We run a network of diagnostic laboratories, and our own technicians keep the machines going.
We need an automated liquid handling workstation, on its own base cabinet, that extracts nucleic acid on magnetic beads and sets up PCR plates.

1. We take 120 a year, at no more than EUR 35,000 each, with at most EUR 15,000 spent on dedicated tooling.
2. The maker is a sheet-metal and machining shop. It can't mill a large frame after welding, and its deburring drum takes blanks up to 300 mm.
3. One load is 96 barcoded tubes of 13 x 75 mm, finished within five hours, with five long tips for each sample.
4. Plates and tip boxes follow ANSI/SLAS: 127.76 x 85.48 mm, wells 9 mm apart. Our tips hold 1,000 µl (88 mm long) and 300 µl (60 mm). They seat on 5.8 mm at the rim, tapering 2.6° a side, and need 20 N to go on. Whatever takes them must bear 40 N.
5. Extraction needs doses up to 1,000 µl. PCR set-up needs 5 µl within 5%.
6. One deep-well plate is heated to 60 °C. Two PCR plates stay at 8 °C or less in a room of 25 °C.
7. Air from the samples must not reach open PCR reagents, and must be filtered to H13 before it leaves. The inside is disinfected overnight, unattended, and wiped daily.
8. Operators load from the front. Nothing may move under power while they reach in. Any guard stays where it is left and needs no more than 40 N by hand.
9. It stands in a space 1,800 mm wide under a 2.3 m ceiling, with everything open. It rolls through 900 mm doorways and weighs no more than 350 kg.
10. Labware is loaded 700 to 1,050 mm above the floor. Below it we store 300 litres of consumables, up to 40 kg.
11. Supply is 230 V, 350 W; protection is IP20.
12. Pumps, drives and cooling parts are changed on site with hand tools.

# The design

**What one load asks for**

1. **Four nozzles for extraction, one for PCR.** I assume nine pipetting steps a sample, at 45 s each. One nozzle needs 96 x 9 x 45 s = 10.8 h; four need 2.7 h. PCR set-up takes about 192 transfers of 20 s, or 1.1 h, so one nozzle is enough there.
2. **Deck contents.** Six racks of 16 hold the 96 tubes, and each tube passes a fixed barcode reader as its rack is pushed in. Six tip boxes hold 576 long tips, against 480 needed.

**Keeping sample air out of the PCR reagents**

3. **Two bays and two arms.** One arm serving both bays would save a drive. Its cover is 482 mm deep and 324 mm high, so it needs about 1,560 cm² of opening in the partition. A low shuttle that carries only the eluate plate passes through 89 cm². The plate's top runs 4 mm under the hatch's edge.
4. **Air goes one way.** A fan blows filtered air into the PCR bay. A stronger one draws air out of the sample bay through an H13 filter, so air crosses the hatch towards the samples. The cooler has its own closed air path, in and out through the floor. Each bay has a UV-C lamp for the night.

**Four nozzles 9 mm apart**

5. **Cassettes on both sides of a spine.** A 16 mm gearmotor can't fit in a 9 mm slice. Each cassette is therefore 27 mm thick, with two on each side, 30 mm apart. Their pumps are 8 mm thick and reach under the spine from alternate sides, which puts all the nozzles in one line. Eight nozzles can't be had this way, because only two cassettes a side can turn their pumps towards each other.
6. **Lift.** A toothed stainless bar runs on a size 9 rail. Travel is 190 mm; picking up a long tip takes 174 mm. A 40 N push at the nozzle, 48.5 mm from the bar's teeth, gives 1.9 N m. Over carriages 41 mm apart that is 47 N each.
7. **Two plungers.** A 6 mm piston gives 28.3 µl/mm, so 1,000 µl takes 35.4 of its 40 mm. At 5 µl, 5% would be only 3° of the 1 mm lead screw. The PCR channel has a 3 mm plunger, 7.07 µl/mm, which makes it 13°. The rest of the cassette is common, so the spares are too.

**A straight arm in a welded frame**

8. **Tube frame with shims.** The S235 box-section frame can't be milled after welding. Shims of 2 to 6 mm at the beams' right ends and laminated packs under the decks take up its errors.
9. **Rails at front and back.** With a rear rail alone, four tips pressed on with 80 N, 0.5 m ahead of it, would put 40 N m on its carriages. A second rail stands at y = 195, close to the foremost nozzles. Each aluminium beam is 40 x 30 mm and sags about 0.2 mm under half the 11 kg arm, taken as pinned at its ends.

**Guards that stay put**

10. **Sliding windows on friction gas springs.** Hinged windows would swing into the operator's space. The wide window weighs about 60 N. Shut, its two springs push 70 N with 16 N of friction, so the hand needs 70 - 60 + 16 = 26 N. Panes are 4 mm acrylic, which stops UV-C; glass would add 3.3 kg to the wide one.
11. **Interlock.** Coded switches on both windows and the stop button cut the drives and the UV lamps through two relays in series. The lifts' brakes then shut.

**Heat and cold**

12. **Heater and cooler.** A 60 W aluminium block has a pocket for each deep well. Two Peltier elements cool a block with a cone for each PCR well. They stand on a finned sink and a fan in one cartridge.

**Force on each axis**

| Axis | Needed | Available |
|---|---|---|
| Sample arm, 853 mm | 11 kg x 5 m/s² = 55 N, plus friction | 70 N, using 0.56 of the motor's 1.2 N m |
| Channel, front to back | 0.8 kg x 5 m/s² = 4 N | 7 N |
| Lift | 20 N on a tip, less 4 N of weight | 21 N, 45 N peak |
| Lift, power off | 4.2 N | brake: 15 mN m x 75/17 ÷ 4.25 mm = 15.6 N |
| Plunger | about 20 N to strip a tip, 3 N of spring | 40 N |
| PCR arm, 210 mm | 3 kg x 2 m/s² = 6 N | 50 N |
| Shuttle, 315 mm | 0.7 kg x 2 m/s² = 1.4 N, plus friction | 60 N |
| Magnet lift, 25 mm | 2.7 N of weight | 50 N |

At 45 N the lift's brass pinion sees 45 ÷ (3.5 x 0.5 x 0.30) = 86 MPa at the tooth root. At an end stop the sample arm brings 1.4 J and its drive 130 N x 5 mm = 0.65 J. The shock absorber takes 3.5 J.

**Making 120 a year**

- **Covers, cabinet, windows:** laser-cut and bent sheet. A mould for one side wall could use up the tooling budget. Flanges stop 2.5 thicknesses short of the next face. Large blanks don't fit the drum, so their edges are brushed to 0.3 mm.
- **Frames:** sawn tube, drilled in jigs before or after welding, then coated, with flush rivet nuts for thread in 2 mm walls.
- **Decks, spine, arm plates:** laser-cut 6061 plate, then drilled and tapped.
- **Cassettes and pumps:** milled 6061, with lids of bent 5052 sheet. Foot, lid, motor plate and pump each have one dowel in a hole and one in a slot, so that errors in their distance don't jam them.
- **Nozzles, shafts, gears:** turned, milled or hobbed stainless and brass.
- **Handle and heat sink:** extruded profile, sawn.
- **Worktop:** 13 mm phenolic board with 12 mm edge strips, about 15 kg lighter than solid 25 mm.
- **Bought:** rails, motors, belts, brakes, gas springs, filters, fans, sensors, supply and castors.

**Cables**

- A cable looped in a trough behind the rear wall feeds the sample arm, and a coiled cord feeds each channel.
- A flex circuit rolls in a loop beside each lift.
- There are no hoses, as each pump stands directly on its nozzle.

**Assembly and repair**

1. Weld the cabinet; fit castors, worktop and doors.
2. Weld the instrument's frame and stand it on the worktop. Rubber feet alone could let it slide off when the cabinet is rolled against a threshold, so four M5 screws tie it down. They go up through the cabinet's rear rail, the worktop and a steel sleeve each into the frame. Tightened with 5 N m, or 5 kN each, they hold 4 x 5 kN x 0.15 = 3 kN by friction; the instrument's 170 kg push with 1.7 kN at 1 g.
3. Lay the foam seal for the partition, fit the decks on their shims, then the shuttle, partition and the wide bay's rear wall.
4. Build and leak-test the channels on the bench; hang the sample arm, then the PCR bay's rear wall with its arm.
5. Fit belts, electrics, covers and windows.
6. Lower in the cooler, then teach the decks.

The cooler comes out through the window after four lid screws, its plugs and four base screws. A sample channel takes longer: roof, wide window and arm cover come off, the channels' cords are unplugged, and six screws free the spine with all four channels. Front plate, racks and the channel's four carriage screws are then undone on the bench, because the rear wall hides the racks' rear screws.

**Check against the brief**

- Price and tooling: not costed; parts, labour and jigs have to be priced before release. Sheet covers, common cassettes and bought drives serve them.
- Maker's limits: met, by shims and brushed edges.
- 96 tubes, five tips each: met, with 576 tips. Five hours: to be tested; estimate 3.8 h of pipetting, which leaves 1.2 h for incubation, bead capture and stops.
- Plates and tips: met by the nests and nozzle cone. 40 N: within the lift's 45 N peak, but to be tested on the PCR arm, where at full reach it puts 40 x 0.46 = 18 N m on a 2 mm sheet wall.
- 1,000 µl: met, 1,130 µl. 5 µl within 5%: to be tested.
- 60 °C and 8 °C: to be tested. The cooler is estimated to hold 4 °C.
- Air separation: missed when the fans stop, as the hatch has no shutter. It needs a sprung shutter that opens only while the shuttle passes and keeps off the plate's open wells. How it moves has to be worked out, as the plate passes 4 mm under the hatch's edge, and the shuttle's rail and screw run through it; leakage round these two is to be tested with the fans off. The packs under the decks would leave a 3 mm gap below the partition, so 5 mm foam is squeezed into it and up the ends of the bearer. Separation with the fans running, and disinfection: to be tested. H13 filter: fitted; leaks past it are to be tested.
- No powered motion with a window open: the interlock cuts every axis; the arms' run-out is to be tested. Only fans behind filters and covers keep turning.
- Windows stay put, 26 N by hand: estimated, to be tested. Friction of 16 N holds the wide one against 10 N at most. The narrow one has a single spring, 35 N shut and 26 N open with 8 N of friction, so it must weigh 27 to 34 N; it is to be weighed, and the spring changed if it doesn't.
- Width 1,592 of 1,800 mm, open height 2,067 of 2,300 mm, depth 800 mm for doorways of 900 mm: met.
- Mass: estimated at 270 kg; to be weighed.
- Loading height: met, 816 to 952 mm, within 700 to 1,050 mm. Storage: about 500 litres against 300, met; 40 kg on the cabinet floor to be tested for sag.
- 350 W: to be tested. Heater, cooler, fans and lamps take 190 W, which leaves 160 W for drives, boards and the supply's own losses.
- IP20: to be tested. Grille slots are 5 mm. The cooler's 76 mm air outlet under the floor would let in the 12.5 mm test ball, so a guard closes the pipe's end: bars 2 mm wide at a pitch of 12 mm leave 12 - 2 = 10 mm. The cooler is to be tested with that drag on its air.
- Repair with hand tools: met by changing whole units, slowly for sample channels and for the magnet lift's motor, which hangs under the main deck. Motors come with their pinions bonded on, and the belt drive's hubs with their bearings pressed in.

**Weak spots still open**

- Used tips from a full load fill 2 to 3 litres and the bin holds 1.5, so it would have to be emptied at least once during the run, which stops the drives. Either the bin must hold 3 litres, or the buyer must agree to the stop, which is still to be asked.
- One tray of 96 short tips covers one plate's eluates, but not the reagent doses as well. The PCR bay needs a place for a second tray, unless the buyer accepts a change of trays during set-up.
- The instrument's three front feet stand on the 13 mm board, 100 mm behind the cabinet's rail; the sag there is to be tested.
- Alcohol can craze acrylic, so the panes need alcohol-free wipes. If the laboratories, when asked, can't use them, the panes need an alcohol-proof coating.

**Open points**

The model that follows doesn't have this yet, and it holds up its release:

- hatch shutter

design.py (build123d, millimetres) builds the pieces and their assembly, and ends with product, the parts list, where each made piece names the folder of its shop programs. Its other words: bodies: what moves as one, the first standing still; joins: how the copies of a body hold; joints: a tree, each at 0 in the pose drawn; stops: copies that meet at the end of a range; couples: gears, screws, belts and cables; followers: pushed along until they touch; springs: their two ends; cables: drawn only; order: each copy with the way it comes from, and how far; show: about six seconds of the product at work; yearly: how many are made in a year; spec: the ratings, loads, sizes and flows of such a product; drives: what moves each axis; tools: tool points with their payload. Part 1 of 7:

FILE: design.py
"""Workstation for nucleic acid extraction and PCR set-up, on its base cabinet.

A four-channel arm pipettes in the wide bay, a one-channel arm in the narrow bay, and a shuttle carries the eluate plate through
the partition. Heights of the instrument count from the top of its sill; a channel's sizes count from the axis of its nozzle.
"""
import math

from build123d import *


# ---------------------------------------------------------------- stock and standard sizes
SKIN, TUBE_WALL, TUBE_R = 1.2, 2, 3
EDGE_BREAK = 0.3  # metal blanks that are too large for the tumbler pass a deburring brush, which rounds their cut edges so much before they are bent and coated
RELIEF = 2.5  # a flange ends this many thicknesses short of the next one's face
CLEAR = {2: 2.4, 2.5: 2.9, 3: 3.4, 4: 4.5, 5: 5.5, 6: 6.6}
PITCH = {2: 0.4, 2.5: 0.45, 3: 0.5, 4: 0.7, 5: 0.8, 6: 1, 8: 1, 12: 1, 16: 1}
CAP_HEADS = {2: (3.8, 1.5), 2.5: (4.5, 2), 3: (5.5, 2.5), 4: (7, 3), 5: (8.5, 4), 6: (10, 5)}  # head, key
BUTTON_HEADS = {2.5: (4.7, 1.4, 1.5), 3: (5.7, 1.65, 2), 4: (7.6, 2.2, 2.5), 5: (9.5, 2.75, 3), 6: (10.5, 3.3, 4)}  # head, height, key
SUNK_HEAD = 8.96  # ISO 10642 M4
RIVET_NUTS, RIVET_SINK = {3: (5, 7.5, 3.5), 4: (6, 8.5, 4.5), 5: (7, 10, 5.5)}, 1.3  # hole, length as set and length of thread; the head lies flush
CLINCH_NUT, CLINCH_STANDOFF, GROMMET_HOLE = 5.4, 4.2, 12.2  # holes for M4, M3 and a grommet of 12
PRESSURE, BACKLASH = math.radians(20), 0.08
FIT = 0.02  # a dowel or bush is so much tight in the hole that holds it, and so much free in the one that it locates
DOWEL, DOWEL_SLOT = 3, 3.6  # the dowels of the channels, and the length of the slot that takes the second of a pair
RAIL_15 = dict(wide=15, high=15, waist=11, pitch=60, screw=4, sink=(7.5, 5.3), top=28, gap=4.3, carriage=(61.4, 39.4, 34), holes=26, across=26, deep=5, pin=(3, 10, 3.5))
RAIL_12 = dict(wide=12, high=8, waist=10, pitch=100, screw=3, sink=(6, 4.5), top=13, gap=3, carriage=(45.4, 32.4, 27), holes=20, across=20, deep=3.5, pin=(3, 8, 2.5))
RAIL_9 = dict(wide=9, high=6.5, waist=7.4, pitch=100, shift=10, screw=3, sink=(6, 3.5), top=10, gap=2, carriage=(28.9, 18.9, 20), holes=10, across=15, deep=3, pin=(2, 5, 1.5))
LIFT_RAIL = {**RAIL_9, "pitch": 60, "shift": 5}
# pin: diameter, length and height of the two dowels that a rail is pushed against
# Sizes 12 and 9 are sold with holes at 25 and 20; only those that take a screw are drawn
NEMA_17 = dict(side=42.3, holes=31, hole=3, pilot=22, boss=2, bore=8)
NEMA_23 = dict(side=56.4, holes=47.14, hole=5.1, pilot=38.1, boss=1.6, bore=8)
HTD_3M = dict(pitch=3, wide=9, land=0.381, back=0.8, depth=1.28, hub=7.5, flange=1.2, face=10.3, screw=4)
HTD_5M = dict(pitch=5, wide=15, land=0.572, back=1.17, depth=2.16, hub=8, flange=1.5, face=17, screw=4)
NUT_FLANGE, NUT_T, NUT_BARREL, NUT_HOLES = 22, 3.5, 10.2, 16  # flanged nut of a Tr8 screw
PLATE_L, PLATE_W, WELL, NEST_PLAY = 127.76, 85.48, 9, 0.25  # ANSI/SLAS 1 and 4 microplate
NEST_R, NEST_LEAD = 1.5, (3.5, 30)  # the standard's smallest corner; height and angle of the slope that leads a plate in
BOARD_T = 1.6

# ---------------------------------------------------------------- cabinet
CAB_AT, CAB_W, CAB_D = (-45, -15), 1500, 760
CAB_LOW, CAB_TOP, CAB_FACE = 90, 665, 20
CAB_BAR, UPRIGHT_W, UPRIGHT_D = 30, 45, 60
CASTOR_X, CASTOR_Y, CASTOR_HOLES, CASTOR_BEAM = (145, 1355), (58, 718), 58, (80, 8)
CAB_FLOOR = CAB_LOW + CASTOR_BEAM[1]
STILE, FASCIA, FILLER = SKIN + UPRIGHT_W, 50, 16
DOOR_WIDE, DOOR_NARROW, DOOR_H, DOOR_T, DOOR_GAP = 458, 375, 522, 16, 3
DOOR_Z = CAB_LOW + DOOR_H / 2
MULLION = (STILE + 2 * DOOR_WIDE + 3 * DOOR_GAP, CAB_W - STILE - DOOR_NARROW - 2 * DOOR_GAP)
PULL_W, PULL_H, PULL_IN, PULL_Z = 44, 135, 62, 154
HINGE_PITCH, HINGE_CUP, HINGE_PIN, HINGE_PLATE, HINGE_EARS = 360, 26.5, (-8.6, 0, 11.8), (37, 32), (32.5, 48)  # 35 mm cup hinge
TOP_W, TOP_D, TOP_T = 1590, 800, 25
TOP_BOARD, TOP_STRIP, TOP_SCREWS_X, CAB_BACK_SCREWS_X = 13, 80, (150, 750, 1350), (90, 530, 970, 1410)  # a board with thickened edges
TIES_X, TIE_SLEEVE_D = (250, 600, 900, 1250), 20  # screws from the rear top rail up into the instrument's back base, each through a sleeve as high as the rubber feet
CAB_RAIL_Y = (CAB_FACE + CAB_BAR / 2, CAB_D - SKIN - CAB_BAR / 2)
UPRIGHT_Y = (CAB_FACE + UPRIGHT_D / 2, CAB_D - SKIN - UPRIGHT_D / 2)
CAB_SHELF, CASTOR_PLATE, STRIP_W, STRIP_T = CAB_FLOOR + CAB_BAR, 4.5, 46, 4

# ---------------------------------------------------------------- frame and covers
WIDTH, DEPTH, HEIGHT, SILL_H, FOOT_H = 1500, 750, 790, 70, 30
SILL_Z = CAB_TOP + TOP_T + FOOT_H + SILL_H
POST, WIDE_POST, BASE_FRONT = 35, 60, 70
WALL = POST + 2 * SKIN
POST_H = HEIGHT - SKIN - POST
ROOF_Z, TOP_RAIL_Z, BASE_Z = HEIGHT - SKIN, POST_H + POST / 2, -SILL_H / 2
NOSE_Y, NOSE_R = 8, 4690  # the front is an arc that stands upright on the sill
SASH_WIDE, SASH_NARROW, SASH_GAP, SASH_BACK = 928, 338, 3, 100
PILLAR = (WALL + SASH_WIDE + 2 * SASH_GAP, WIDTH - WALL - SASH_NARROW - 2 * SASH_GAP)
FRAME_Y = SASH_BACK + 2  # front face of the posts
LINER_Y, LINER_H, HEADER_Z = 630, 719, 728
BAFFLE_Z, BAFFLE_LIP, BAFFLE_DUCT_Z = 731, 20, 765  # the arm's top plate runs between liner and baffle
FLOOR_Z, FLOOR_SLOTS = TUBE_R - SILL_H, (180, 10, (510, 530, 550, 570, 590))
SIDE_X = (SKIN + POST / 2, WIDTH - SKIN - POST / 2)
PARTITION_X = PILLAR[1] - SKIN - POST / 2
SPAN = (SKIN + POST, WIDTH - SKIN - POST)
FRONT_Y, REAR_Y, BACK_Y = FRAME_Y + POST / 2, LINER_Y + SKIN + POST / 2, DEPTH - SKIN - POST / 2
FRONT_FACE, REAR_FACE = FRONT_Y + POST / 2, REAR_Y + POST / 2
PILLAR_POST_X = PILLAR[0] + SKIN + POST / 2
CROSS_X, CROSS_HOLES = (418, PARTITION_X, 1440), {-8: (200, 590), 8: (220, 570)}
FEET_X, SILL_SCREWS_X, SILL_SCREW_Y, SILL_SCREWS_Y, SILL_LIP = (100, 750, 1400), (200, 570, 930, 1300), 85, (160, 440, 720), 97
ROOF_SCREWS_X, SIDE_SCREWS_Y, WALL_SCREWS_Z = (120, 540, 960, 1380), (150, 420, 700), (POST_H / 2 - 300, POST_H / 2, POST_H / 2 + 300)
SILL_RAIL, SILL_TIES_X, SILL_TIE_Z, KEY_HOLE = (1440, 20, 28), (120, 370, 620, 880, 1140, 1396), -16, 12  # an angle under the sill's top is screwed to the base's face
SIDE_LIP, SIDE_SCREW_X, BACK_SCREW_X, PARTITION_SCREW_Y = 19, 11, 28, 150
WALL_FOOT, WALL_FEET_Y, WALL_PINS_Y, WALL_PIN_SLOT = 30, ((NOSE_Y + SKIN, 97), (143, 625)), (80, 200, 390, 580), (14, 8.9)  # a side wall's feet drop over four screw heads in the base
WALL_TIES_Z, LINER_SHIM = (200, 450), 4  # two screws tie it to its front post; a liner's shim is chosen from 2 to 6 to suit the welded frame
SIDE_WINDOW = ((142, 25), (595, 25), (595, 338), (400, 532), (142, 532))
PANE_T, PANE_LIP, CLIP, TAPE_T = 4, 5, (19, 18, 6), 1
PANE_PLAY = 1  # round a side pane, for the acrylic to grow with heat and damp
COVER_CAP, COVER_CAP_AT = (35, 2), (140, 745)  # high on the right wall
REAR_CLIPS = (((595, 320), (0, -1, 0)), ((595, 88), (0, -1, 0)), ((370, 532), (0, 0, -1)), ((175, 532), (0, 0, -1)))
FRONT_CLIPS = (((142, 290), (0, 1, 0)), ((175, 25), (0, 0, 1)), ((385, 25), (0, 0, 1)))
REVEAL_SHIM = (4.5, 12, SIDE_WINDOW[0][0] - SKIN - FRONT_FACE)
RECESS_X, RECESS_Y, RECESS_H = (78, 453), 712, 174
HATCH_Y, HATCH_H = (308, 409, 444), (111, 74)  # the way of the shuttle's plate and of its nut through the partition
DUCT_X, DUCT_D, GROMMET_D, SWITCH_DUCT_Z, STOP_AT = (660, 800, 910, 1396, 386), 25, 12, -56, (190, 580)  # cable ways through the base, and the stop button

# ---------------------------------------------------------------- windows
SASH_T, SASH_LOW, SASH_TOP, SASH_STILE, SASH_RAIL, SASH_BAND = 1.5, 2, 787, 40, 72, 70
SASH_X = ((WALL + PILLAR[0]) / 2, (PILLAR[1] + WIDTH - WALL) / 2)
SASH_RAISED, SASH_TRAVEL = (480, 470), 490
SASH_SPLIT = SASH_TOP - SASH_BAND
HANDLE_L, HANDLE_H, HANDLE_OUT, HANDLE_Z, HANDLE_SCREWS = 235, 33, 26, 41, 180
SASH_RAIL_L, SASH_RAIL_Z = 720, 366
RUNNER, RUNNER_Z, RUNNER_PITCH = (25, 35, 3, 220), 116, 168
RUNNER_FLOAT, FLOAT_SLEEVE, FLOAT_PLAY = 3, (3.2, 5, 9), 0.3  # one rail locates a window; the other runner slides so far each way on four sleeves
STRUT_IN, STRUT_Y, STRUT_EYE_Z, STRUT_TUBE = 19, 84, 580, (10, 562)  # gas spring in the stile
BUFFER_W, STRUT_SPARE = 12, 10  # a window shuts on a sponge strip under its front edge, with so much of the gas spring's stroke left
LUG = (STRUT_IN - 5 - SASH_T, 20)
STRUTS_X = (SASH_X[0] - SASH_WIDE / 2 + STRUT_IN, SASH_X[0] + SASH_WIDE / 2 - STRUT_IN, SASH_X[1] - SASH_NARROW / 2 + STRUT_IN)
SASH_SWITCH_X, SASH_SWITCH_Y, WELD_BOSS = (PILLAR[0] - 22, PILLAR[1] + 22), 120, (16, 8)
GUARD_SWITCH, GUARD_TAG, GUARD_GAP = (12, 40), (12, 14, 8), 2  # a coded switch answers only to its own tag
SWITCH_L, SWITCH_GAP, STRUT_STUD = 42, 1, 10  # each switch is set to its gap on its thread, and locked
SASH_SWITCH_Z = RUNNER_Z - RUNNER[3] / 2 - GUARD_GAP

# ---------------------------------------------------------------- X axis of the sample arm
BEAM_W, BEAM_H, BEAM_Z, BEAM_Y, BEAM_SCREWS = 40, 30, 757, (195, 685), 20
BEAM_SHIM = 4  # chosen from 2 to 6 to suit the welded frame
BEAM_X = (SPAN[0], PARTITION_X - POST / 2 - BEAM_SHIM)
WIDE_BAY = (WALL, PARTITION_X - POST / 2)
X_RAIL_L, X_RAIL_MID, BEAM_DUCTS_X = 1010, 560, (170, 770)
ARM_X, ARM_LIMITS = 792, (133.5, 986.5)
# Past each limit a shock absorber on the arm meets the frame's top rail. It takes the arm's 1.4 J at full speed and the drive's 130 N within its stroke, 2.4 before the cover could touch.
ABSORBER, ABSORBER_STROKE, ABSORBER_CAP, ABSORBER_GAP = (8, 40), 5, (6.5, 7), 0.5
ABSORBER_Y, ABSORBER_Z, STOP_BRACKET, STOP_BRACKET_HOLES = 515, 765, (130, 50, 48), (80, 30)
BELT_Y, BELT_Z, IDLER_X, DRIVE_X = 705, 705, 80, 1050
X_TEETH, BIG_TEETH, SMALL_TEETH, MOTOR_CENTRES = 20, 40, 20, 104.6
BRACKET_T, BRACKET_Z, BRACKET_SCREWS = 4, 665, (18, (612, 642))
TAKE_UP, JACK_Z, JACK_FLANGE = 4, 647, (WALL + 4, (718, 744), 637)  # the idler slides so far each way; a screw in the back post draws it
HUB_D, HUB_FLANGE, HUB_LOW, HUB_TOP, HUB_HOLES = 28, 48, -3, 21, 38  # housing of two bearings 6900
BEARING, HUB_SEAT, JOURNAL, SHAFT_FLAT = (10, 22, 6), 21.985, 10.005, (0.5, 6)  # seats N7 and k5
BARRIER_X, BARRIER_HOLES, FLAG_X = 94, 19, -45
TROUGH_X, TROUGH_Z, TROUGH = (520, 1075), 490, (33, 24)
X_MOTOR_X, BEAM_MID = DRIVE_X + MOTOR_CENTRES, BEAM_Z + BEAM_H / 2

# ---------------------------------------------------------------- arms
LEDGE_Y, END_T, SPINE_T, SPINE_Z, SPINE_H = (153, 603), 8, 10, 438, 80
ARM_SHIFT = 6  # the sample arm's spine stands this much further back than the PCR arm's beam
TOP_PLATE_Z, TOP_PLATE_T, TOP_PLATE_Y = 721, 8, (174, 712)
ARM_Y, ARM_TOP, ARM_DROP = (LEDGE_Y[0] + ARM_SHIFT, LEDGE_Y[1] + ARM_SHIFT), TOP_PLATE_Z + TOP_PLATE_T, TOP_PLATE_Z - SPINE_Z
END_U, BRACE_KNEE, ARM_WINDOW = 14.5, 135, ((44, 74), (250, 480))
COVER_W, COVER_T, COVER_LOW, COVER_KNEE, COVER_Y, COVER_LEAN = 176, 1.5, 407, 590, (140, 622), 16
COVER_SCREWS_Y, SPINE_SCREWS_Y, SPINE_SCREWS_W, BRACE_SCREWS = (230, 410, 600), (240, 330, 470, 570), (30, 60), (130, 240)
COVER_FLANGES, COVER_SCREWS_U, COVER_TIE = (16, 25), (78.5, 74), (82, -14)  # top and bottom; the rear plate's foot ties the two sides
BRACE_W, BRACE_HOLES = 120, 90
ARM_CARRIAGES = ((40, BEAM_Y[0]), (-40, BEAM_Y[1]), (40, BEAM_Y[1]))
CLAMP_W, CLAMP_D, CLAMP_H, CLAMP_HOLES, CLAMP_BOLTS, JAW_T = 40, 12, 32, (30, 25), 14, 4
HANGER_W, HANGER_DROP, HANGER_HOLES, HANGER_SCREW_X, FLAG_SCREWS = 24, 131, 14, -26, (10, 181)
ARM_BOARD, ARM_BOARD_HOLES, ARM_BOARD_Y, ARM_DUCT_Y, FEED_SLOT = (76, 56), (68, 48), 400, 648, ((-7, 7), (621, 655))
CORD_U, CORD_Y, CORD_HOLE, CORD_POSTS, CORD_AT = 19, (350, 445), 12, (45, 50), (400, TOP_RAIL_Z)  # where the channels' coiled cords are tied
CHANNEL_Y, CHANNEL_TRAVEL = 470, (-295, 95)
PCR_X, PCR_TRAVEL, PCR_Y, PCR_Y_TRAVEL = 1145, 210, 570, (-400, 5)
GUIDE_T, GUIDE_H, GUIDE_X, GUIDE_RAILS_W, GUIDE_RAIL_L, GUIDE_RAIL_MID = 6, 110, (1124, 1457), (20, 90), 320, 1290
GUIDE_SCREWS, GUIDE_SWITCH = ((1140, 1440), (38, 72)), (1175, 45)
SLIDE_U, SLIDE_CARRIAGE_U, SLIDE_SINK = (-10, 92), 40, 1
PCR_MOTOR_X, PCR_SCREW_L, PCR_SCREW_Z = 1210, 250, 413
SCREW_HEIGHT, MOTOR_ANGLE, FOOT_HOLES, NUT_LUG_T, NUT_LUG_HOLES = 23, (45, 25, 3), (17, 30), 6, (30, 50)
PCR_SCREW_Y, PCR_DUCTS, LINER_T = LINER_Y - SCREW_HEIGHT, ((1175, 365), (1140, 760), (1446, 772)), 2

# ---------------------------------------------------------------- pipetting channel
# Two cassettes stand on each side of the spine, 30 apart. Their pumps hang on the faces of their toothed shafts that look at each other, 18 apart, and the two rows give nozzles at 9.
SHAFT_U, SHAFT_V, SHAFT_Z, Z_MODULE, Z_TEETH, WHEEL_TEETH = (33, 49), (-2, 2), (54, 424), 0.5, 17, 75
Z_RAIL_L, Z_RAIL_AT, Z_CARRIAGES_W, CARRIAGE_SINK = 270, (SHAFT_U[0] + RAIL_9["wide"] / 2, 278), (17.5, 58.5), 2
BACK_V, FACE_V, LID_T, WAY_V, STEP_V = -17.5, 6.5, 3, SHAFT_V[0] - RAIL_9["top"], SHAFT_V[0] - 0.5
MID_V = (BACK_V + FACE_V + LID_T) / 2
HOUSING_U, HOUSING_W, NOTCH, TAIL = (21, 83), (0, 74), (-9, 61), (74, 112, -6)
WAY_U = (Z_RAIL_AT[0] - RAIL_9["carriage"][2] / 2, 48, SHAFT_U[1] + 0.6)  # the carriages lie against the first of these walls
Y_RAIL_L, Y_RAILS_W, CARRIAGE_U = 448, (16, 44), SPINE_T / 2 + RAIL_9["top"]
FOOT_REACH, FOOT_EAR, FOOT_FIXING, FOOT_SINK, FOOT_LIP = 21.5, 3.5, (10, 14), 3.2, (2, 1.5)  # the carriage stands beside its cassette, where a key reaches its screws
CARRIED = {1: (Y_RAILS_W[1], 1), 2: (Y_RAILS_W[1], 1), 3: (Y_RAILS_W[0], -1), 4: (Y_RAILS_W[0], -1), 5: (Y_RAILS_W[1], 1)}  # each channel's own rail, and the way along y to its carriage and its pump
RACK, RACK_W, RACK_SCREW_U, Y_MODULE, Y_TEETH = 8, 68, 8.2, 0.8, 17
RACK_LINE = SPINE_T / 2 + RACK - Y_MODULE
Y_PINION_U, RACK_GAPS = RACK_LINE + Y_MODULE * Y_TEETH / 2, 177
Y_PLATE_T, Y_PLATE_NOSE, Y_PLATE_SCREWS, Y_PLATE_PINS, CORD_POST_AT = 6, 11, ((37.5, -14.75), (55.5, 1)), ((26, -14), (55.5, -12)), (19.5, -13.5)
SCALE, SCALE_W, SCALE_GAP = (1.3, 5), 77, 0.5  # a magnetic scale measures each cassette's place itself, past the play of rack and gearhead
Z_PINION = (SHAFT_U[1] - Z_MODULE + Z_MODULE * Z_TEETH / 2, 28)
Z_CENTRES, Z_SLANT = Z_MODULE * (Z_TEETH + WHEEL_TEETH) / 2, math.radians(56)
Z_MOTOR = (Z_PINION[0] + Z_CENTRES * math.cos(Z_SLANT), Z_PINION[1] + Z_CENTRES * math.sin(Z_SLANT))
FLAT_D, FLAT_L, FLAT_HOLES_R, WEB_V = 32, 16, 11, (0, 2.5)
GEAR_V, GEAR_FACE, PINION_FACE, GEAR_PIN_L = 3, 3, 3.5, 16
BUSH, BUSHES_V = (3.03, 6, 4), (-5.9, GEAR_V + GEAR_FACE + 0.03)
LID_SCREWS, LID_PINS = ((24.25, 30), (79, 30), (79, 68)), ((24.25, 57), (80, 6))
GEARMOTOR_D, GEARMOTOR_L, GEARMOTOR_HOLES = 16, 38, 11
PIN_D, PIN_FLAT, GLUE_PLAY = 3, 1.2, 0.03  # motor shafts and gear pin; the flat counts from the axis
CHANNEL_BOARD, CHANNEL_BOARD_AT, CHANNEL_BOARD_HOLES = (40, 150), (63, 160), ((15.5, -68), (15.5, -54), (15.5, 2), (15.5, 58))
TAIL_T, STAY = 6, (8, 6, 7)  # the bar behind the board: width, thickness, and how far it runs past its end holes
CHANNEL_SOCKETS = {"Z motor": (7, -63), "Y motor": (-11, -44), "plunger": (5, -44), "scale": (-3, -62), "brake": (8, 3), "sensors": (-10, 50), "bus": (6, 50)}  # on the board, as its parts' side shows them
LIFT_HOME, HOME_MAGNET = (45.8, 150), (3, 2)  # the board's Hall switch, and the magnet that stands before it when the lift is up
HOME_MAGNET_IN = 1  # the magnet lies so much nearer the rail, clear of the teeth's roots
NOZZLE_Z, LIFT_TRAVEL, STOP_PIN, SHAFT_GAPS = 293, 190, (2, 8, 3.5), (6, 134)
# The pump's flex circuit is clamped to the toothed shaft and to the lid's tongue, and rolls between the two in an upright loop, whose crown moves half as far as the lift.
TONGUE_V, TONGUE_W, FLEX_T, FLEX_U = 15, (86, 104, 262), 0.3, {"plunger": 42.5, "sensors": 45.5}
LEAD_CLAMP, LEAD_CLAMP_U, LEAD_CLAMPS_W, LOOP_W = (-3, 4, 11, 6, 2.5), 36.5, (247, 149), 256  # heel, step and toe from its screw, height, thickness; heights with the lift up
LOOP_R = (TONGUE_V - SHAFT_V[1] - FLEX_T) / 2
PUMP_HALF, PUMP_NOSE, PUMP_LOW, PUMP_TOP, PUMP_BRIDGE, PUMP_COLUMN = 4, 8, 16, 80, 64, 14
PUMP_V, PUMP_TAB_U, PUMP_SCREWS, PUMP_PINS = SHAFT_V[1] + PUMP_HALF, 34, ((45, 59), (37.5, 67)), ((37.5, 59), (45, 75))
PUMP_SEAT, PORT_Z, LEAD_GROOVE = 24.5, 26.5, (18, 22, 0.8)
BORE, STROKE, EJECT, PISTON_Z, YOKE_Z, YOKE_T = 6, 40, 6, 31, 86.5, 6  # 35.4 mm of stroke is 1000 microlitres
YOKE_HALF, YOKE_BOSS, ROD, ROD_U, ROD_SEAT = 3.5, 16, (4, 70), 35.5, 8  # the yoke slides on a hardened rod, which takes the screw's offset from piston and ejector
PISTON_PLAY, PISTON_HEAD, STEM_D, HEAD_L = 0.04, 8.5, 5.6, 10
# With a cord 0.08 thin or thick and the piston to one side, each ring is squeezed 12 to 27% and fills 84% of its groove at most. Each dose begins with a stroke of air, which seats the ring.
SEAL_Z, SEAL_RING, SEAL_GROOVE = PISTON_Z + 4.5, (3.5, 1.5), (1.2, 2.1)  # bore and cord; depth and width
FINE_D, FINE_STROKE, FINE_SEAL_Z, GLAND_L = 3, 30, 65, 3  # the PCR channel: 7.07 microlitres a millimetre, through a seal that stands still
FINE_RING, FINE_GROOVE = (2.8, 1.9), 2.6  # JIS B 2401 P3, for a rod of 3 in a bore of 6
EJECTOR_U, EJECTOR_D, PUMP_MOTOR_U, PUMP_NUT_L, SPRING_Z = 10, 4, 24, 13, 44
PRESSURE_SENSOR, HALL_SWITCH = (7, 6, 3.5), (3, 4, 10)
NOZZLE_D, NOZZLE_BORE, SPIGOT_D, STRIPPER_T, STRIPPER_COLLAR, TIPS_L = 6, 2, 4, 3, 3, (88, 60)
TIP_SEAT = PUMP_LOW - STRIPPER_T - STRIPPER_COLLAR - 1.5  # a wide tip can go 1.5 further up the cone
NOZZLE_CONE = ((1.4, 0), (2.6, 2), (2.9, TIP_SEAT), (NOZZLE_D / 2, 10.7))  # 2.6 degrees a side: a tip locks on it, and is 0.2 free after the eject stroke
EJECTOR_SPRING = dict(wire=0.5, outer=5.5, active_coils=18, free_length=40, fitted_length=YOKE_Z - HEAD_L - SPRING_Z)
# A sealed spring brake meshes with the Z wheel as the motor does. It is open while the drives are live; shut, its 15 mN m hold 15 N on the lift, which weighs 4.2 N.
BRAKE, BRAKE_V, BRAKE_PILOT, BRAKE_SINK, BRAKE_SLANT = (16, 13), -2, 5, 2.2, Z_SLANT - 21 * 2 * math.pi / WHEEL_TEETH
Z_BRAKE = (Z_PINION[0] + Z_CENTRES * math.cos(BRAKE_SLANT), Z_PINION[1] + Z_CENTRES * math.sin(BRAKE_SLANT))

# ---------------------------------------------------------------- decks and modules
DECK_T, DECK_Z, SAMPLE_Z = 8, 36, 26
DECK_X, DECK_Y, APRON_END, STATION_DECK_END = 400, (80, 629), 922, 1459
APRON_SCREWS_X, APRON_W, BEARER_W, BEARER_Y = (440, 700, 890), 20, 30, (165, 629)
SAMPLE_X, SAMPLE_FRONT, SAMPLE_SCREWS = (82, 399), 102, ((100, 380), (128, REAR_Y))
DECK_SHIM = (4.5, 12, 3)  # a pack under the bearers at each screw, by which the decks are levelled to the arms
PARTITION_SEAL = (33, 4)  # width of the foam under the partition's bearer, and how far its ends stand over the deck
LANES, LANE_X, LANE_PITCH, LANE, LANE_Y, LANE_NOSE, LANE_SCREWS_Y = 6, 236, 40, (12, 10), (135, 600), 30, (190, 420, 585)
RACK_SIZE, RACK_Y, TUBE_D, TUBE_DEPTH, TUBES, TUBE_PITCH, LABEL_SLOT = (32, 290, 60), 425, 13, 40, 16, 18, 9
RACK_GRIP, RACK_GROOVE, RACK_FLARE, RACK_KEY = (30, 8, 16), (LANE[0] + 0.4, LANE[1] + 0.5), (3, 15), (8, 4.5, 12)
LANE_STOP_Y = RACK_Y - RACK_SIZE[1] / 2 + RACK_KEY[2] + CAP_HEADS[4][0] / 2  # this screw's head runs in a groove that is open at one end only
DETENT_Y, DETENT = 545, (5, 3, 0.9)  # thread, ball and its stroke
TIPS_X, TIPS_Y, TIP_BOX_H, NEST_T = (451, 547, 643), (230, 365), 84, 6
NEST_SCREWS = ((475, 619), (156, 439))
BIN_AT, BIN, BIN_SCREWS = (770, 200), (105, 180, 96), 120
MODULE_AT, MODULE, MODULE_T, MODULE_PITCH, MODULE_POSTS, MODULE_POST_L = (660, 525), (430, 140), 2, 140, (404, 112), 68
MODULE_Z = DECK_Z + MODULE_POST_L + MODULE_T
HEATER, HEATER_POSTS, HEATER_POST_L, CUT_OUT_HOLES, CARTRIDGE = (112, 76, 35), (92, 56), 50, 24, (6.5, 40, 10)
DEEP_WELL, HEATER_POCKET, HEATER_PROBE = (8, 1), 13.5, (20, 15)  # a well's outside and its height over the skirt's edge; the wells bear on the pockets' floors
HEATER_PLAY, HEATER_SLOT = 0.7, 4  # round each well: 0.35 for its place to ANSI/SLAS 4, 0.26 for a hot plate's growth, 0.05 for its size; slots take out the thin walls between
MAGNET_X, MAGNET_PLATE, MAGNET_Z, MAGNET_LIFT, MAGNET_PINS, MAGNET = MODULE_AT[0] + MODULE_PITCH, (132, 74, 8), 70, 25, (116, 54), (4, 30)
MAGNET_SEAT = 6  # reamed seats hold the magnets, ground to h9, upright between the wells
MAGNET_SWITCH, MAGNET_SCREW_L, WELL_PLATE_H = (-36, 18), 74, 44
SHUTTLE_X, SHUTTLE_Y, SHUTTLE_TRAVEL, SHUTTLE, SHUTTLE_SEAT = 930, 360, 315, (140, 98, 20), NEST_T
SHUTTLE_RAIL_L, SHUTTLE_RAIL_MID, SHUTTLE_SCREW_Y, SHUTTLE_MOTOR_X, SHUTTLE_SCREW_L = 420, 1075, 427, 1355, 385
STEADY_X, STEADY_H, SHUTTLE_SWITCH = 976, 33, (880, 318)
STATION_X, STATION_Y, STATION_POST_L = (1122, 1461), 138, 125
STATION_Z = DECK_Z + STATION_POST_L + SKIN
STATION_POSTS, TRAY_POSTS = ((1140, 1420), 610), (94.5, 80)
COOLER_AT, COOLER, COOLER_PITCH = (1267, 226), (184, 128, 10), 95
ISLAND, PCR_PLATE_H, PCR_LIFT, PCR_CONE = (74, 110, 10), 15, 0.5, (1.4, 3, math.radians(17.5))  # skirted PCR plate: a well's radius at the skirt's edge and at its top, and its angle
SINK_T, SINK_FIN, SINK_FIN_T, SINK_FINS, SINK_POSTS, SINK_POST_L = 10, 30, (2, 1.5), (27, 5), (160, 112), 95
PELTIER, PELTIER_PITCH, PELTIER_SCREWS, CONICAL_WASHER, SINK_CUT_OUT_X = (40, 4), 100, 54, (3.2, 7, 0.6), 80
AIR_BOX, AIR_BOX_WINDOW, AIR_SLOTS, AIR_PIPE = (204, 160), (150, 66), (140, 22, 72), (76, 80)
OUTLET_GUARD = (2, 12, 2)  # width, pitch and thickness of its bars: no gap is wider than 10
# Room air reaches the cooler through a tunnel that is welded to the floor and sealed to the deck, so it never meets the bays' air
TUNNEL, TUNNEL_Y, AIR_WAY, TUNNEL_GASKET, BOX_GASKET = 208, (142, 604), (176, 144), (200, 162, 9), (208, 160, 3)
TUNNEL_TOP, BOX_GAP = DECK_Z - DECK_T - 6, 2  # the screws of deck and cooler squeeze each gasket by a third
# The cooler stands on a base of its own. With the lid off it is unplugged, unscrewed from above and lifted out through the window
COOLER_BASE, COOLER_BASE_SCREWS, COOLER_WAY, FAN_POST_L = (232, 160, 5), (217, 100), (236, (144.5, 309)), 35
COOLER_LID, LID_POSTS = (264, (141, 313)), (251, (160, 296))
STATION_ROW_Y, STATION_OPENING, STATION_WINDOW, KEY_CORNER = 500, (76, 118), ((1172, 1345), 405), 10
CUP_AT, CUP, CUP_RIM = (1146, 505), (34, 110, 95), 14  # for the PCR arm's used tips
COOLER_SEAT = DECK_Z + COOLER_BASE[2]
SINK_Z, PROBE = COOLER_SEAT + SINK_POST_L, (3, 15)
COOLER_Z, COOLER_FAN_Z = SINK_Z + SINK_T + PELTIER[1], COOLER_SEAT + FAN_POST_L
BOX_TOP, BOX_DUCT_Z = SINK_Z + SINK_T + SKIN, COOLER_FAN_Z + 13
READER_AT, READER, READER_HOLES, READER_POST_L, READER_DUCT = (386, 232), (24, 40, 40), 24, 35, (386, 266)  # it looks across the lanes in front of the parked racks
DECK_LOW, SAMPLE_LOW, LATCH_Y, DECK_STEP = DECK_Z - DECK_T, SAMPLE_Z - DECK_T, 112, 140
DECK_DUCTS = ((660, 578), (1390, 475), (1402, 226))

# ---------------------------------------------------------------- electrics
TRAY_X, TRAY_Y, TRAY_H, TRAY_T, TRAY_SCREWS = (480, 1060), 643, 300, 2, ((520, 770, 1020), 657)
SUPPLY, SUPPLY_AT, SUPPLY_HOLES, EARTH_AT = (215, 115, 30), (620, 170), (150, 50), (500, 60)
CONTROLLER, CONTROLLER_AT, CONTROLLER_HOLES, CONTROLLER_POST_L = (272, 150), (910, 170), (131, 140), 10
FILTER, FILTER_FACE, FILTER_HOLES, FILTERS_AT = (260, 180, 45), (224, 144), (246, 166), ((930, 395), (1325, 650))
FAN_LARGE, FAN_SMALL, AIR_DUCT_W, AIR_DUCT_Y = (120, 105, 38), (80, 71.5, 25), 122, 702
LAMP_L, LAMP_HOLES, LAMPS_X, UV_Y, LIGHT_Y = 290, 240, (560, 1290), 330, 270
INLET_AT, INLET_HOLES, USB_AT, PANEL_EARTH_AT, FRAME_EARTH = (520, 120), 40, (1000, 40), (480, 60), (560, BACK_Y, 0)
TAG_T, TAG_L, TAG_AXIS, NUT_H = 0.8, 20, 2.2, 3.2  # ring terminal and nut M4
SOCKET_PITCH, SOCKET_ROWS, SOCKET_H = 16, (58, -58), 8
UPPER_SOCKETS = ("stop", "X home", "sample arm", "wide UV", "wide light", "wide fan", "PCR motor", "PCR home", "X motor", "X encoder", "PCR channel", "narrow fan", "narrow UV", "narrow light")
LOWER_SOCKETS = ("supply", "reader", "heater", "cut-out", "heater probe", "magnet home", "magnet motor", "shuttle home", "wide window", "narrow window", "shuttle motor", "cooler", "cooler cut-out",
                 "cooler probe", "cooler fan", "USB")
CONTROLLER_SOCKETS = {name: (SOCKET_PITCH * ((len(names) - 1) / 2 - k), y) for names, y in zip((UPPER_SOCKETS, LOWER_SOCKETS), SOCKET_ROWS) for k, name in enumerate(names)}
ARM_SOCKETS = {"feed": (0, 19), 1: (27, -8), 2: (-27, -8), 3: (27, 8), 4: (-27, 8)}


# ---------------------------------------------------------------- features
SUB, ON = Mode.SUBTRACT, (Align.CENTER, Align.CENTER, Align.MIN)
X, Y, Z = Vector(1, 0, 0), Vector(0, 1, 0), Vector(0, 0, 1)
PLAN, SIDE, FRONT = Plane.XY, Plane.YZ, Plane.XZ  # sketches in (x, y), (y, z) and (x, z)


def at(point, way=Z, along=None):
    """A place at the point with its z along way and its x along along."""
    return Plane(Vector(point), x_dir=along or (Y if abs(way.X) > 0.5 else X), z_dir=way).location


def grid(xs, ys, zs):
    xs, ys, zs = [v if isinstance(v, (tuple, list)) else (v,) for v in (xs, ys, zs)]
    return [(x, y, z) for x in xs for y in ys for z in zs]


def pair(pitch, middle=0):
    return (middle - pitch / 2, middle + pitch / 2)


def row(count, pitch, middle=0):
    return [middle + (k - (count - 1) / 2) * pitch for k in range(count)]


def shifted(points, by):
    return [tuple(Vector(p) + by) for p in points]


def block(x0, x1, y0, y1, z0, z1, mode=Mode.ADD):
    with Locations(((x0 + x1) / 2, (y0 + y1) / 2, (z0 + z1) / 2)):
        Box(abs(x1 - x0), abs(y1 - y0), abs(z1 - z0), mode=mode)


def rounds(points, d, length, way=Z, mode=Mode.ADD):
    with Locations(*[at(p, way) for p in points]):
        Cylinder(d / 2, length, align=ON, mode=mode)


def holes(points, d, depth, way=-Z):
    rounds(points, d, depth, way, SUB)


def tapped(points, d, depth, way=-Z):
    """Blind threads, with the tap drill three pitches deeper."""
    holes(points, d, depth, way)
    holes(points, d - PITCH[d], depth + 3 * PITCH[d], way)


def lead_ins(points, d, size, way=-Z):
    """Chamfers of 45 degrees at the mouths of bores."""
    with Locations(*[at(p, way) for p in points]):
        Cone(d / 2 + size, d / 2, size, align=ON, mode=SUB)


def outline(*corners):
    """A closed sketch through (u, v) corners; a third number rounds that corner."""
    with BuildSketch() as sketch:
        with BuildLine():
            Polyline(*[c[:2] for c in corners], close=True)
        make_face()
        for u, v, radius in [c for c in corners if len(c) > 2]:
            fillet(sketch.vertices().sort_by_distance((u, v, 0))[0], radius)
    return sketch.sketch


def oblong(u0, u1, v0, v1, radius):
    with BuildSketch() as sketch:
        with Locations(((u0 + u1) / 2, (v0 + v1) / 2)):
            RectangleRounded(abs(u1 - u0), abs(v1 - v0), radius)
    return sketch.sketch


def discs(*circles):
    """Circles of (u, v, radius) that run into one another."""
    with BuildSketch() as sketch:
        for u, v, radius in circles:
            with Locations((u, v)):
                Circle(radius)
    return sketch.sketch


def slots(points, length, width, turn=0):
    with BuildSketch() as sketch:
        with Locations(*points):
            SlotOverall(length, width, rotation=turn)
    return sketch.sketch


def dowel_seats(points, depth, way):
    """The first dowel locates the piece in a hole. The second only clocks it, in a slot that points at the first and so takes up the error in their distance."""
    first, second = map(Vector, points)
    holes([first], DOWEL + FIT, depth, way)
    extrude(at(second, way, (second - first).normalized()) * slots([(0, 0)], DOWEL_SLOT, DOWEL + FIT), amount=depth, dir=way, mode=SUB)


def prism(plane, sketch, start, end, mode=Mode.ADD):
    """The sketch, extruded from start to end along the remaining axis."""
    way = Vector(*map(abs, plane.z_dir))
    extrude(Pos(way * min(start, end)) * (plane * sketch), amount=abs(end - start), dir=way, mode=mode)


def fold(plane, path, t, start, end):
    """Bent sheet along path, which is one of its faces; the metal lies to the left, and inside radii are t."""
    points = [Vector(p) for p in path]
    runs = [(b - a).normalized() for a, b in zip(points, points[1:])]
    lefts = [Z.cross(run) for run in runs]
    near, far = [path[0]], [tuple(points[0] + lefts[0] * t)[:2]]
    for point, a, b in zip(points[1:], lefts, lefts[1:]):
        turns_left = a.cross(b).Z > 0
        across = point + (a + b) * (t / (1 + a.dot(b)))
        near.append((point.X, point.Y, 2 * t if turns_left else t))
        far.append((across.X, across.Y, t if turns_left else 2 * t))
    prism(plane, outline(*near, path[-1], tuple(points[-1] + lefts[-1] * t)[:2], *far[::-1]), start, end)


def turned(*corners, mode=Mode.ADD):
    """A profile of (radius, z) corners, revolved about z."""
    revolve(FRONT * outline(*corners), Axis.Z, mode=mode)


def tray(wide, long, deep, t):
    """A sheet on z = 0 with four flanges folded up."""
    for plane, across, along in ((FRONT, wide, long), (SIDE, long, wide)):
        fold(plane, [(-across / 2, deep), (-across / 2, 0), (across / 2, 0), (across / 2, deep)], t, *pair(along - 2 * RELIEF * t))


def tube(plane, u, v, start, end, centre=(0, 0)):
    """Box section u by v."""
    with BuildSketch() as section:
        with Locations(centre):
            RectangleRounded(u, v, TUBE_R)
            RectangleRounded(u - 2 * TUBE_WALL, v - 2 * TUBE_WALL, TUBE_R - TUBE_WALL, mode=SUB)
    prism(plane, section.sketch, start, end)


def wall_holes(points, d, way):
    holes(points, d, TUBE_WALL, way)


def nut_seats(points, d, way):
    """Countersunk holes in a tube's wall, for blind rivet nuts."""
    wall_holes(points, RIVET_NUTS[d][0], way)
    lead_ins(points, RIVET_NUTS[d][0], RIVET_SINK, way)


def nose(z, inset=0):
    """The point (y, z) on the front's arc, or inset behind it."""
    return (NOSE_Y + NOSE_R - math.sqrt((NOSE_R - inset) ** 2 - z * z), z)


def on_nose(z, x=0, inset=0):
    """A place on the front's arc at height z, leaning with it."""
    return Pos(x, *nose(z)) * Rot(-math.degrees(math.asin(z / NOSE_R)), 0, 0) * Pos(0, inset, 0)


def nosed(low, high, inset, *corners):
    """A side outline whose front edge is the arc from low to high; the corners go on from its top."""
    with BuildSketch() as sketch:
        with BuildLine():
            ThreePointArc(nose(low, inset), nose((low + high) / 2, inset), nose(high, inset))
            Polyline(nose(high, inset), *corners, nose(low, inset))
        make_face()
    return sketch.sketch


def rolled(low, high, inset, t, start, end):
    """Sheet rolled to the front's arc, with square edges."""
    spot = lambda z, depth: tuple(on_nose(z, 0, depth).position)[1:]
    with BuildSketch() as sketch:
        with BuildLine():
            for depth in (inset, inset + t):
                ThreePointArc(spot(low, depth), spot((low + high) / 2, depth), spot(high, depth))
            for z in (low, high):
                Line(spot(z, inset), spot(z, inset + t))
        make_face()
    prism(SIDE, sketch.sketch, start, end)


def shrunk(corners, by):
    with BuildSketch() as sketch:
        offset(outline(*corners), -by, kind=Kind.INTERSECTION)
        fillet(sketch.vertices(), 4)
    return sketch.sketch


def gear_outline(module, teeth):
    """Involute teeth of 20 degrees, thinned by the backlash, with a tooth on +x."""
    pitch = module * teeth / 2
    base, root, tip = pitch * math.cos(PRESSURE), pitch - 1.25 * module, pitch + module
    involute = lambda r: math.tan(math.acos(min(base / r, 1))) - math.acos(min(base / r, 1))
    half = lambda r: (math.pi * module / 2 - BACKLASH * module) / (2 * pitch) + involute(pitch) - involute(r)
    foot = max(base, root)
    with BuildSketch() as sketch:
        with BuildLine():
            for k in range(teeth):
                spot = lambda r, side, n=k: (r * math.cos(2 * math.pi * n / teeth + side * half(r)), r * math.sin(2 * math.pi * n / teeth + side * half(r)))
                for side in (-1, 1):
                    ThreePointArc(spot(foot, side), spot((foot + tip) / 2, side), spot(tip, side))
                    if foot > root:
                        Line(spot(root, side), spot(foot, side))
                Line(spot(tip, -1), spot(tip, 1))
                Line(spot(root, 1), spot(root, -1, k + 1))
        make_face()
    return sketch.sketch


def rack_gaps(module, first, count):
    """Tooth gaps along u from first, with the pitch line on v = 0 and the teeth toward +v."""
    half = lambda v: (math.pi / 2 + BACKLASH) * module / 2 + v * math.tan(PRESSURE)
    low, high = -1.25 * module, 1.1 * module
    comb = [(first + k * math.pi * module + side * half(v), v) for k in range(count) for side, v in ((-1, high), (-1, low), (1, low), (1, high))]
    return outline(*comb, (comb[-1][0], 2 * module), (comb[0][0], 2 * module))


# ---------------------------------------------------------------- standard parts
def socket(top, key, depth):
    with BuildSketch() as hexagon:
        RegularPolygon(key / 2, 6, major_radius=False)
    prism(PLAN, hexagon.sketch, top - depth, top, SUB)


def make_cap_screw(d, length):
    head, key = CAP_HEADS[d]
    with BuildPart() as screw:
        rounds([(0, 0, -length)], d, length)
        Cylinder(head / 2, d, align=ON)
        socket(d, key, 0.55 * d)
    return screw.part


def make_button_screw(d, length):
    head, high, key = BUTTON_HEADS[d]
    with BuildPart() as screw:
        turned((0, -length), (d / 2, -length), (d / 2, 0), (head / 2, 0), (head / 2, 0.15 * high), (0.45 * head, 0.4 * high), (0.65 * key, high), (0, high))
        socket(high, key, 0.6 * high)
    return screw.part


def make_dowel(d, length):
    with BuildPart() as dowel:
        Cylinder(d / 2, length, align=ON)
        chamfer(dowel.edges().filter_by(GeomType.CIRCLE), d / 10)
    return dowel.part


def make_ring(bore, outside, length):
    with BuildPart() as ring:
        Cylinder(outside / 2, length, align=ON)
        holes([(0, 0, length)], bore, length)
    return ring.part


def rail_section(size, play):
    w, h = size["wide"] / 2 + play, size["high"]
    n = size["waist"] / 2 + play
    side = [(w, -play), (w, 0.45 * h), (n, 0.58 * h), (n, 0.68 * h), (w, 0.8 * h), (w, h + play)]
    return outline(*side, *[(-u, v) for u, v in side[::-1]])


def rail_holes(size, length, middle=0):
    return row(int((length - 12) // size["pitch"]) + 1, size["pitch"], middle + size.get("shift", 0))


def rail_pins(size, length, place):
    """Where the two dowels beside a rail leave its seat."""
    return [tuple((place * Pos(x, -(size["wide"] + size["pin"][0]) / 2, 0)).position) for x in pair(length - 80)]


def make_rail(size, length):
    """A profile rail along x, its seat on z = 0."""
    with BuildPart() as rail:
        prism(SIDE, rail_section(size, 0), -length / 2, length / 2)
        with Locations(*grid(rail_holes(size, length), 0, size["high"])):
            CounterBoreHole(size["screw"] / 2 + 0.25, size["sink"][0] / 2, size["sink"][1])
    return rail.part


def make_carriage(size):
    (long, steel, wide), top = size["carriage"], size["top"]
    with BuildPart() as carriage:
        block(*pair(steel), *pair(wide), size["gap"], top)
        block(*pair(long), *pair(wide - 1), size["gap"], top - 1)  # end caps with wipers
        prism(SIDE, rail_section(size, 0.15), -long, long, SUB)
        holes(carriage_holes(size, top), size["screw"], size["deep"])
    return carriage.part


def carriage_holes(size, z=0, x=0, y=0):
    return grid(pair(size["holes"], x), pair(size["across"], y), z)


def make_stepper(size, length):
    """A hybrid stepper with its flange on z = 0 and its socket at -y."""
    side, corners = size["side"], grid(pair(size["holes"]), pair(size["holes"]), 0)
    with BuildPart() as motor:
        block(*pair(side), *pair(side), -length, 0)
        chamfer(motor.edges().filter_by(Axis.Z), 4)
        Cylinder(size["pilot"] / 2, size["boss"], align=ON)
        holes([(0, 0, size["boss"])], size["bore"] + 0.2, size["boss"] + 20)
        holes(corners, size["hole"], 5)
        for x, y, _ in corners if size["hole"] > 5 else ():  # room for the screw heads
            block(x - math.copysign(4.8, x), 2 * x, y - math.copysign(4.8, y), 2 * y, -length, -5, SUB)
        block(-8, 8, -side / 2 - 5, -side / 2, 2 - length, 9 - length)
    return motor.part


def make_motor_shaft(d, length, flat):
    with BuildPart() as shaft:
        rounds([(0, 0, -19.8)], d, length + 19.8)
        chamfer(shaft.edges().group_by(Axis.Z)[-1], 0.4)
        if flat:
            block(d / 2 - SHAFT_FLAT[0], d, -d, d, length - flat, length, SUB)
    return shaft.part


def make_lead_nut():
    """Flanged Tr8 nut: the flange's seat on z = 0, the barrel below it."""
    with BuildPart() as nut:
        Cylinder(NUT_FLANGE / 2, NUT_T, align=ON)
        rounds([(0, 0, -10)], NUT_BARREL, 15)
        holes([(0, 0, 5)], 8.1, 15)
        holes(grid(pair(NUT_HOLES), 0, NUT_T) + grid(0, pair(NUT_HOLES), NUT_T), 3.5, NUT_T)
    return nut.part


def pitch_radius(belt, teeth):
    return belt["pitch"] * teeth / (2 * math.pi)


def pulley_middle(belt):
    return belt["hub"] + belt["flange"] + belt["face"] / 2

def make_pulley(belt, teeth, bore):
    """A flanged timing pulley: the hub's end on z = 0, the set screw's hole along +x."""
    tip, start = pitch_radius(belt, teeth) - belt["land"], belt["hub"] + belt["flange"]
    with BuildSketch() as toothed:
        Circle(tip)
        with PolarLocations(tip, teeth):
            SlotOverall(2 * belt["depth"], belt["pitch"] * 0.6, mode=SUB)
    with BuildPart() as pulley:
        Cylinder(pulley_hub(bore) / 2, belt["hub"], align=ON)
        rounds(grid(0, 0, (belt["hub"], start + belt["face"])), 2 * round(tip + 2), belt["flange"])
        prism(PLAN, toothed.sketch, start, start + belt["face"])
        holes([(0, 0, 0)], bore, 2 * pulley_middle(belt), Z)
        holes([(0, 0, belt["hub"] / 2)], belt["screw"], 20, X)
    return pulley.part


def pulley_hub(bore):
    return 23 if bore > 8 else 16


def make_set_screw(d, length):
    with BuildPart() as screw:
        rounds([(0, 0, -length)], d, length)
        socket(0, d / 2, d / 2)
    return screw.part


def make_belt(belt, teeth_1, teeth_2, centres):
    """A timing belt round pulleys at x = 0 and x = centres, drawn from its land to its back; its teeth lie in the pulleys' grooves"""
    def loop(grow):
        r1, r2 = pitch_radius(belt, teeth_1) + grow, pitch_radius(belt, teeth_2) + grow
        s = (r1 - r2) / centres
        c = math.sqrt(1 - s * s)
        with BuildSketch() as sketch:
            with BuildLine():
                ThreePointArc((r1 * s, r1 * c), (-r1, 0), (r1 * s, -r1 * c))
                Line((r1 * s, -r1 * c), (centres + r2 * s, -r2 * c))
                ThreePointArc((centres + r2 * s, -r2 * c), (centres + r2, 0), (centres + r2 * s, r2 * c))
                Line((centres + r2 * s, r2 * c), (r1 * s, r1 * c))
            make_face()
        return sketch.sketch
    with BuildPart() as band:
        prism(PLAN, loop(belt["back"]), *pair(belt["wide"]))
        prism(PLAN, loop(-belt["land"]), *pair(belt["wide"]), SUB)
    return band.part


def make_sunk_screw(length):
    with BuildPart() as screw:
        turned((0, -length), (2, -length), (2, 2 - SUNK_HEAD / 2), (SUNK_HEAD / 2, 0), (0, 0))
        socket(0, 2.5, 1.6)
    return screw.part


def make_tapping_screw():
    with BuildPart() as screw:
        turned((0, -9.5), (0.6, -9.5), (1.45, -7.5), (1.45, 0), (2.8, 0), (2.8, 1.4), (1.8, 2.4), (0, 2.4))
        block(-1.4, 1.4, -0.3, 0.3, 1, 3, SUB)
        block(-0.3, 0.3, -1.4, 1.4, 1, 3, SUB)
    return screw.part


def make_standoff(d, length):
    """Hexagon standoff with a stud below z = 0 and a tapped top."""
    with BuildSketch() as hexagon:
        RegularPolygon((d + 3) / 2, 6, major_radius=False)
    with BuildPart() as standoff:
        prism(PLAN, hexagon.sketch, 0, length)
        rounds([(0, 0, 0)], d, 6, -Z)
        holes([(0, 0, length)], d, standoff_depth(length))
    return standoff.part


def standoff_depth(length):
    return min(length - 1, 12)


def make_buffer(d, high, stud, long):
    """A rubber foot that hangs below z = 0 from its stud."""
    with BuildPart() as buffer:
        turned((0, long), (stud / 2, long), (stud / 2, 0), (d / 2, 0), (0.45 * d, -high, 2), (0, -high))
    return buffer.part


def make_absorber():
    """Hydraulic shock absorber: its cap's face is z = 0, and stops on the threaded body. Body and rod are one piece here"""
    (d, long), (cap, high) = ABSORBER, ABSORBER_CAP
    nose = -high - ABSORBER_STROKE
    with BuildPart() as absorber:
        turned((0, 0), (cap / 2, 0, 1), (cap / 2, -high), (1.25, -high), (1.25, nose), (d / 2, nose), (d / 2, nose - long), (0, nose - long))
    return absorber.part


def make_castor():
    """Levelling castor, standing on its pad; the plate's top is z = 0. Swivel, wheel and pad are one piece here"""
    with BuildPart() as castor:
        prism(PLAN, oblong(*pair(73), *pair(73), 6), -CASTOR_PLATE, 0)
        holes(grid(pair(CASTOR_HOLES), pair(CASTOR_HOLES), 0), CLEAR[6], CASTOR_PLATE)
        rounds([(0, 0, -4)], 60, 12, -Z)
        prism(SIDE, outline((-50, -16, 8), (40, -16, 8), (40, -60, 8), (5, -74), (-50, -74, 4)), -22, 22)
        rounds([(0, -22, -CAB_LOW)], 52, 18)
        rounds([(-13, 22, 28 - CAB_LOW)], 50, 26, X)
    return castor.part


def make_hinge_arm():
    """Cup hinge, shut: the plate seats on z = 0, the door's back lies on x = 0."""
    (px, _, pz), (hx, hy) = HINGE_PIN, HINGE_PLATE
    neck = pz + 11
    with BuildPart() as arm:
        prism(PLAN, slots([(hx, 0)], hy + 14, 14, 90), 0, 5)
        block(*pair(38, hx), *pair(16), 0, 5)
        block(*pair(46, hx - 3), *pair(13), 5, 15)
        holes(grid(hx, pair(hy), 5), 4.2, 5)
        prism(FRONT, outline((px - 1.4, pz), (px + 0.9, pz), (px + 0.9, neck), (3, neck), (hx - 25, 8), (hx - 25, 15), (5, neck + 5), (px - 1.4, neck + 5)), -3.8, 3.8)
        rounds([(px, -3.8, pz)], 3, 7.6, Y)
        holes([(px, -5, pz)], 2.06, 10, Y)
    return arm.part


def make_hinge_cup():
    ear, pitch = HINGE_EARS
    with BuildPart() as cup:
        rounds([(0, 0, HINGE_CUP)], 37.4, 1.2, X)
        prism(SIDE, slots([(0, ear)], pitch + 14, 13), 0, 1.2)
        holes(grid(0, pair(pitch), ear), 4.2, 1.2, X)
        rounds([(0, 0, HINGE_CUP)], 35, 11.5, -X)
        holes([(1.2, 0, HINGE_CUP)], 33.8, 12.2, -X)
        rounds([(HINGE_PIN[0], -7.6, HINGE_PIN[2])], 2, 15.2, Y)
    return cup.part


def make_door_pull():
    with BuildPart() as pull:
        prism(FRONT, oblong(*pair(PULL_W), *pair(PULL_H), 14), -1.5, 0)
        prism(FRONT, oblong(*pair(PULL_W - 10), *pair(PULL_H - 10), 10), 0, 14)
        prism(FRONT, oblong(*pair(PULL_W - 13), *pair(PULL_H - 13), 8.5), -1.5, 12.5, SUB)
    return pull.part


def make_strut_tube():
    """Friction gas spring, rod down; z counts as on the shut window."""
    low, top = STRUT_TUBE
    with BuildPart() as barrel:
        turned((4.05, low), (9, low), (9, top, 2), (0, top), (0, top - 8), (8, top - 8), (8, low + 24), (4.05, low + 24))
        block(-5, 5, -7, 7, top, STRUT_EYE_Z)
        rounds([(-5, 0, STRUT_EYE_Z)], 14, 10, X)
        holes([(-5, 0, STRUT_EYE_Z)], 6.1, 10, X)
    return barrel.part


def make_strut_rod():
    piston, top = STRUT_TUBE[0] + 24 + SASH_TRAVEL, STRUT_TUBE[1] - 8 - STRUT_SPARE
    with BuildPart() as rod:
        turned((0, -STRUT_STUD), (2.5, -STRUT_STUD), (2.5, 0), (4, 0), (4, piston), (7.95, piston), (7.95, top), (0, top))
    return rod.part


def make_proximity_switch():
    """Inductive switch M8 x 1, its face on z = 0."""
    with BuildPart() as switch:
        rounds([(0, 0, 0)], 8, SWITCH_L, -Z)
        chamfer(switch.edges().filter_by(GeomType.CIRCLE), 0.5)
    return switch.part


def make_guard_switch():
    """Coded safety switch M12 x 1, its face on z = 0."""
    with BuildPart() as switch:
        rounds([(0, 0, 0)], *GUARD_SWITCH, -Z)
        chamfer(switch.edges().filter_by(GeomType.CIRCLE), 0.5)
    return switch.part


def make_block(long, wide, high):
    """A potted tag, switch or read head."""
    with BuildPart() as potted:
        Box(long, wide, high, align=ON)
    return potted.part


def make_pressure_sensor():
    """Its shoulder seats on z = 0, with the port below."""
    d, long, port = PRESSURE_SENSOR
    with BuildPart() as sensor:
        Cylinder(d / 2, long, align=ON)
        rounds([(0, 0, 0)], 3, port, -Z)
        holes([(0, 0, 0)], 1, port)
    return sensor.part


def make_ball_plunger():
    """Its face is z = 0, with the ball standing out of it. Body and ball are one piece here"""
    thread, ball, stroke = DETENT
    with BuildPart() as plunger:
        rounds([(0, 0, 0)], thread, LANE[0], -Z)
        with Locations((0, 0, stroke - ball / 2)):
            Sphere(ball / 2)
        block(*pair(0.8), *pair(thread), -LANE[0], 1 - LANE[0], SUB)
    return plunger.part


def make_weld_boss():
    """Threaded boss, let in flush with the wall that it is welded to."""
    with BuildPart() as boss:
        rounds([(0, 0, 0)], *WELD_BOSS, -Z)
        holes([(0, 0, 0)], GUARD_SWITCH[0], WELD_BOSS[1])
    return boss.part


def make_light_barrier():
    """Slotted light barrier: seat on y = 0, the fork hangs down in front of it."""
    with BuildPart() as barrier:
        block(*pair(BARRIER_HOLES + 7), -3, 0, -7, 7)
        block(-3.5, 3.5, -16, 0, -20, 2)
        block(-4, 4, -11, -5, -20, -8, SUB)
        holes(grid(pair(BARRIER_HOLES), -3, 0), CLEAR[3], 3, Y)
    return barrier.part


def make_gearmotor():
    """16 mm gearmotor with encoder: face on z = 0, the body below."""
    with BuildPart() as motor:
        rounds([(0, 0, 0)], GEARMOTOR_D, 14, -Z)
        rounds([(0, 0, -14)], GEARMOTOR_D - 0.6, GEARMOTOR_L - 14, -Z)
        rounds([(0, 0, 0)], 6, 1.5)
        holes([(0, 0, 1.5)], 4.1, 7.5)
        holes(grid(pair(GEARMOTOR_HOLES), 0, 0), 2, 4)
    return motor.part


def make_gearmotor_shaft(d, length, flat=0):
    with BuildPart() as shaft:
        turned((0, -5.9), (2, -5.9), (2, 1.5), (1.5, 1.5), (1.5, 2), (d / 2 - 0.01, 2.5), (d / 2, 3), (d / 2, length - 0.3), (d / 2 - 0.3, length), (0, length))
        if flat:
            block(flat, d, -d, d, 6, length, SUB)
    return shaft.part


def make_pump_nut():
    """Its two halves are sprung apart, so that it has no backlash; they are one piece here"""
    with BuildPart() as nut:
        turned((2.05, 0), (3.3, 0), (3.5, 0.4), (3.5, YOKE_T), (5, YOKE_T), (5, YOKE_T + 1.5), (4, YOKE_T + 1.5), (4, PUMP_NUT_L), (2.05, PUMP_NUT_L))
    return nut.part


def flat_motor_holes(z=0):
    return [(FLAT_HOLES_R * math.cos(a), FLAT_HOLES_R * math.sin(a), z) for a in (-math.pi / 2, 0, math.pi / 2)]
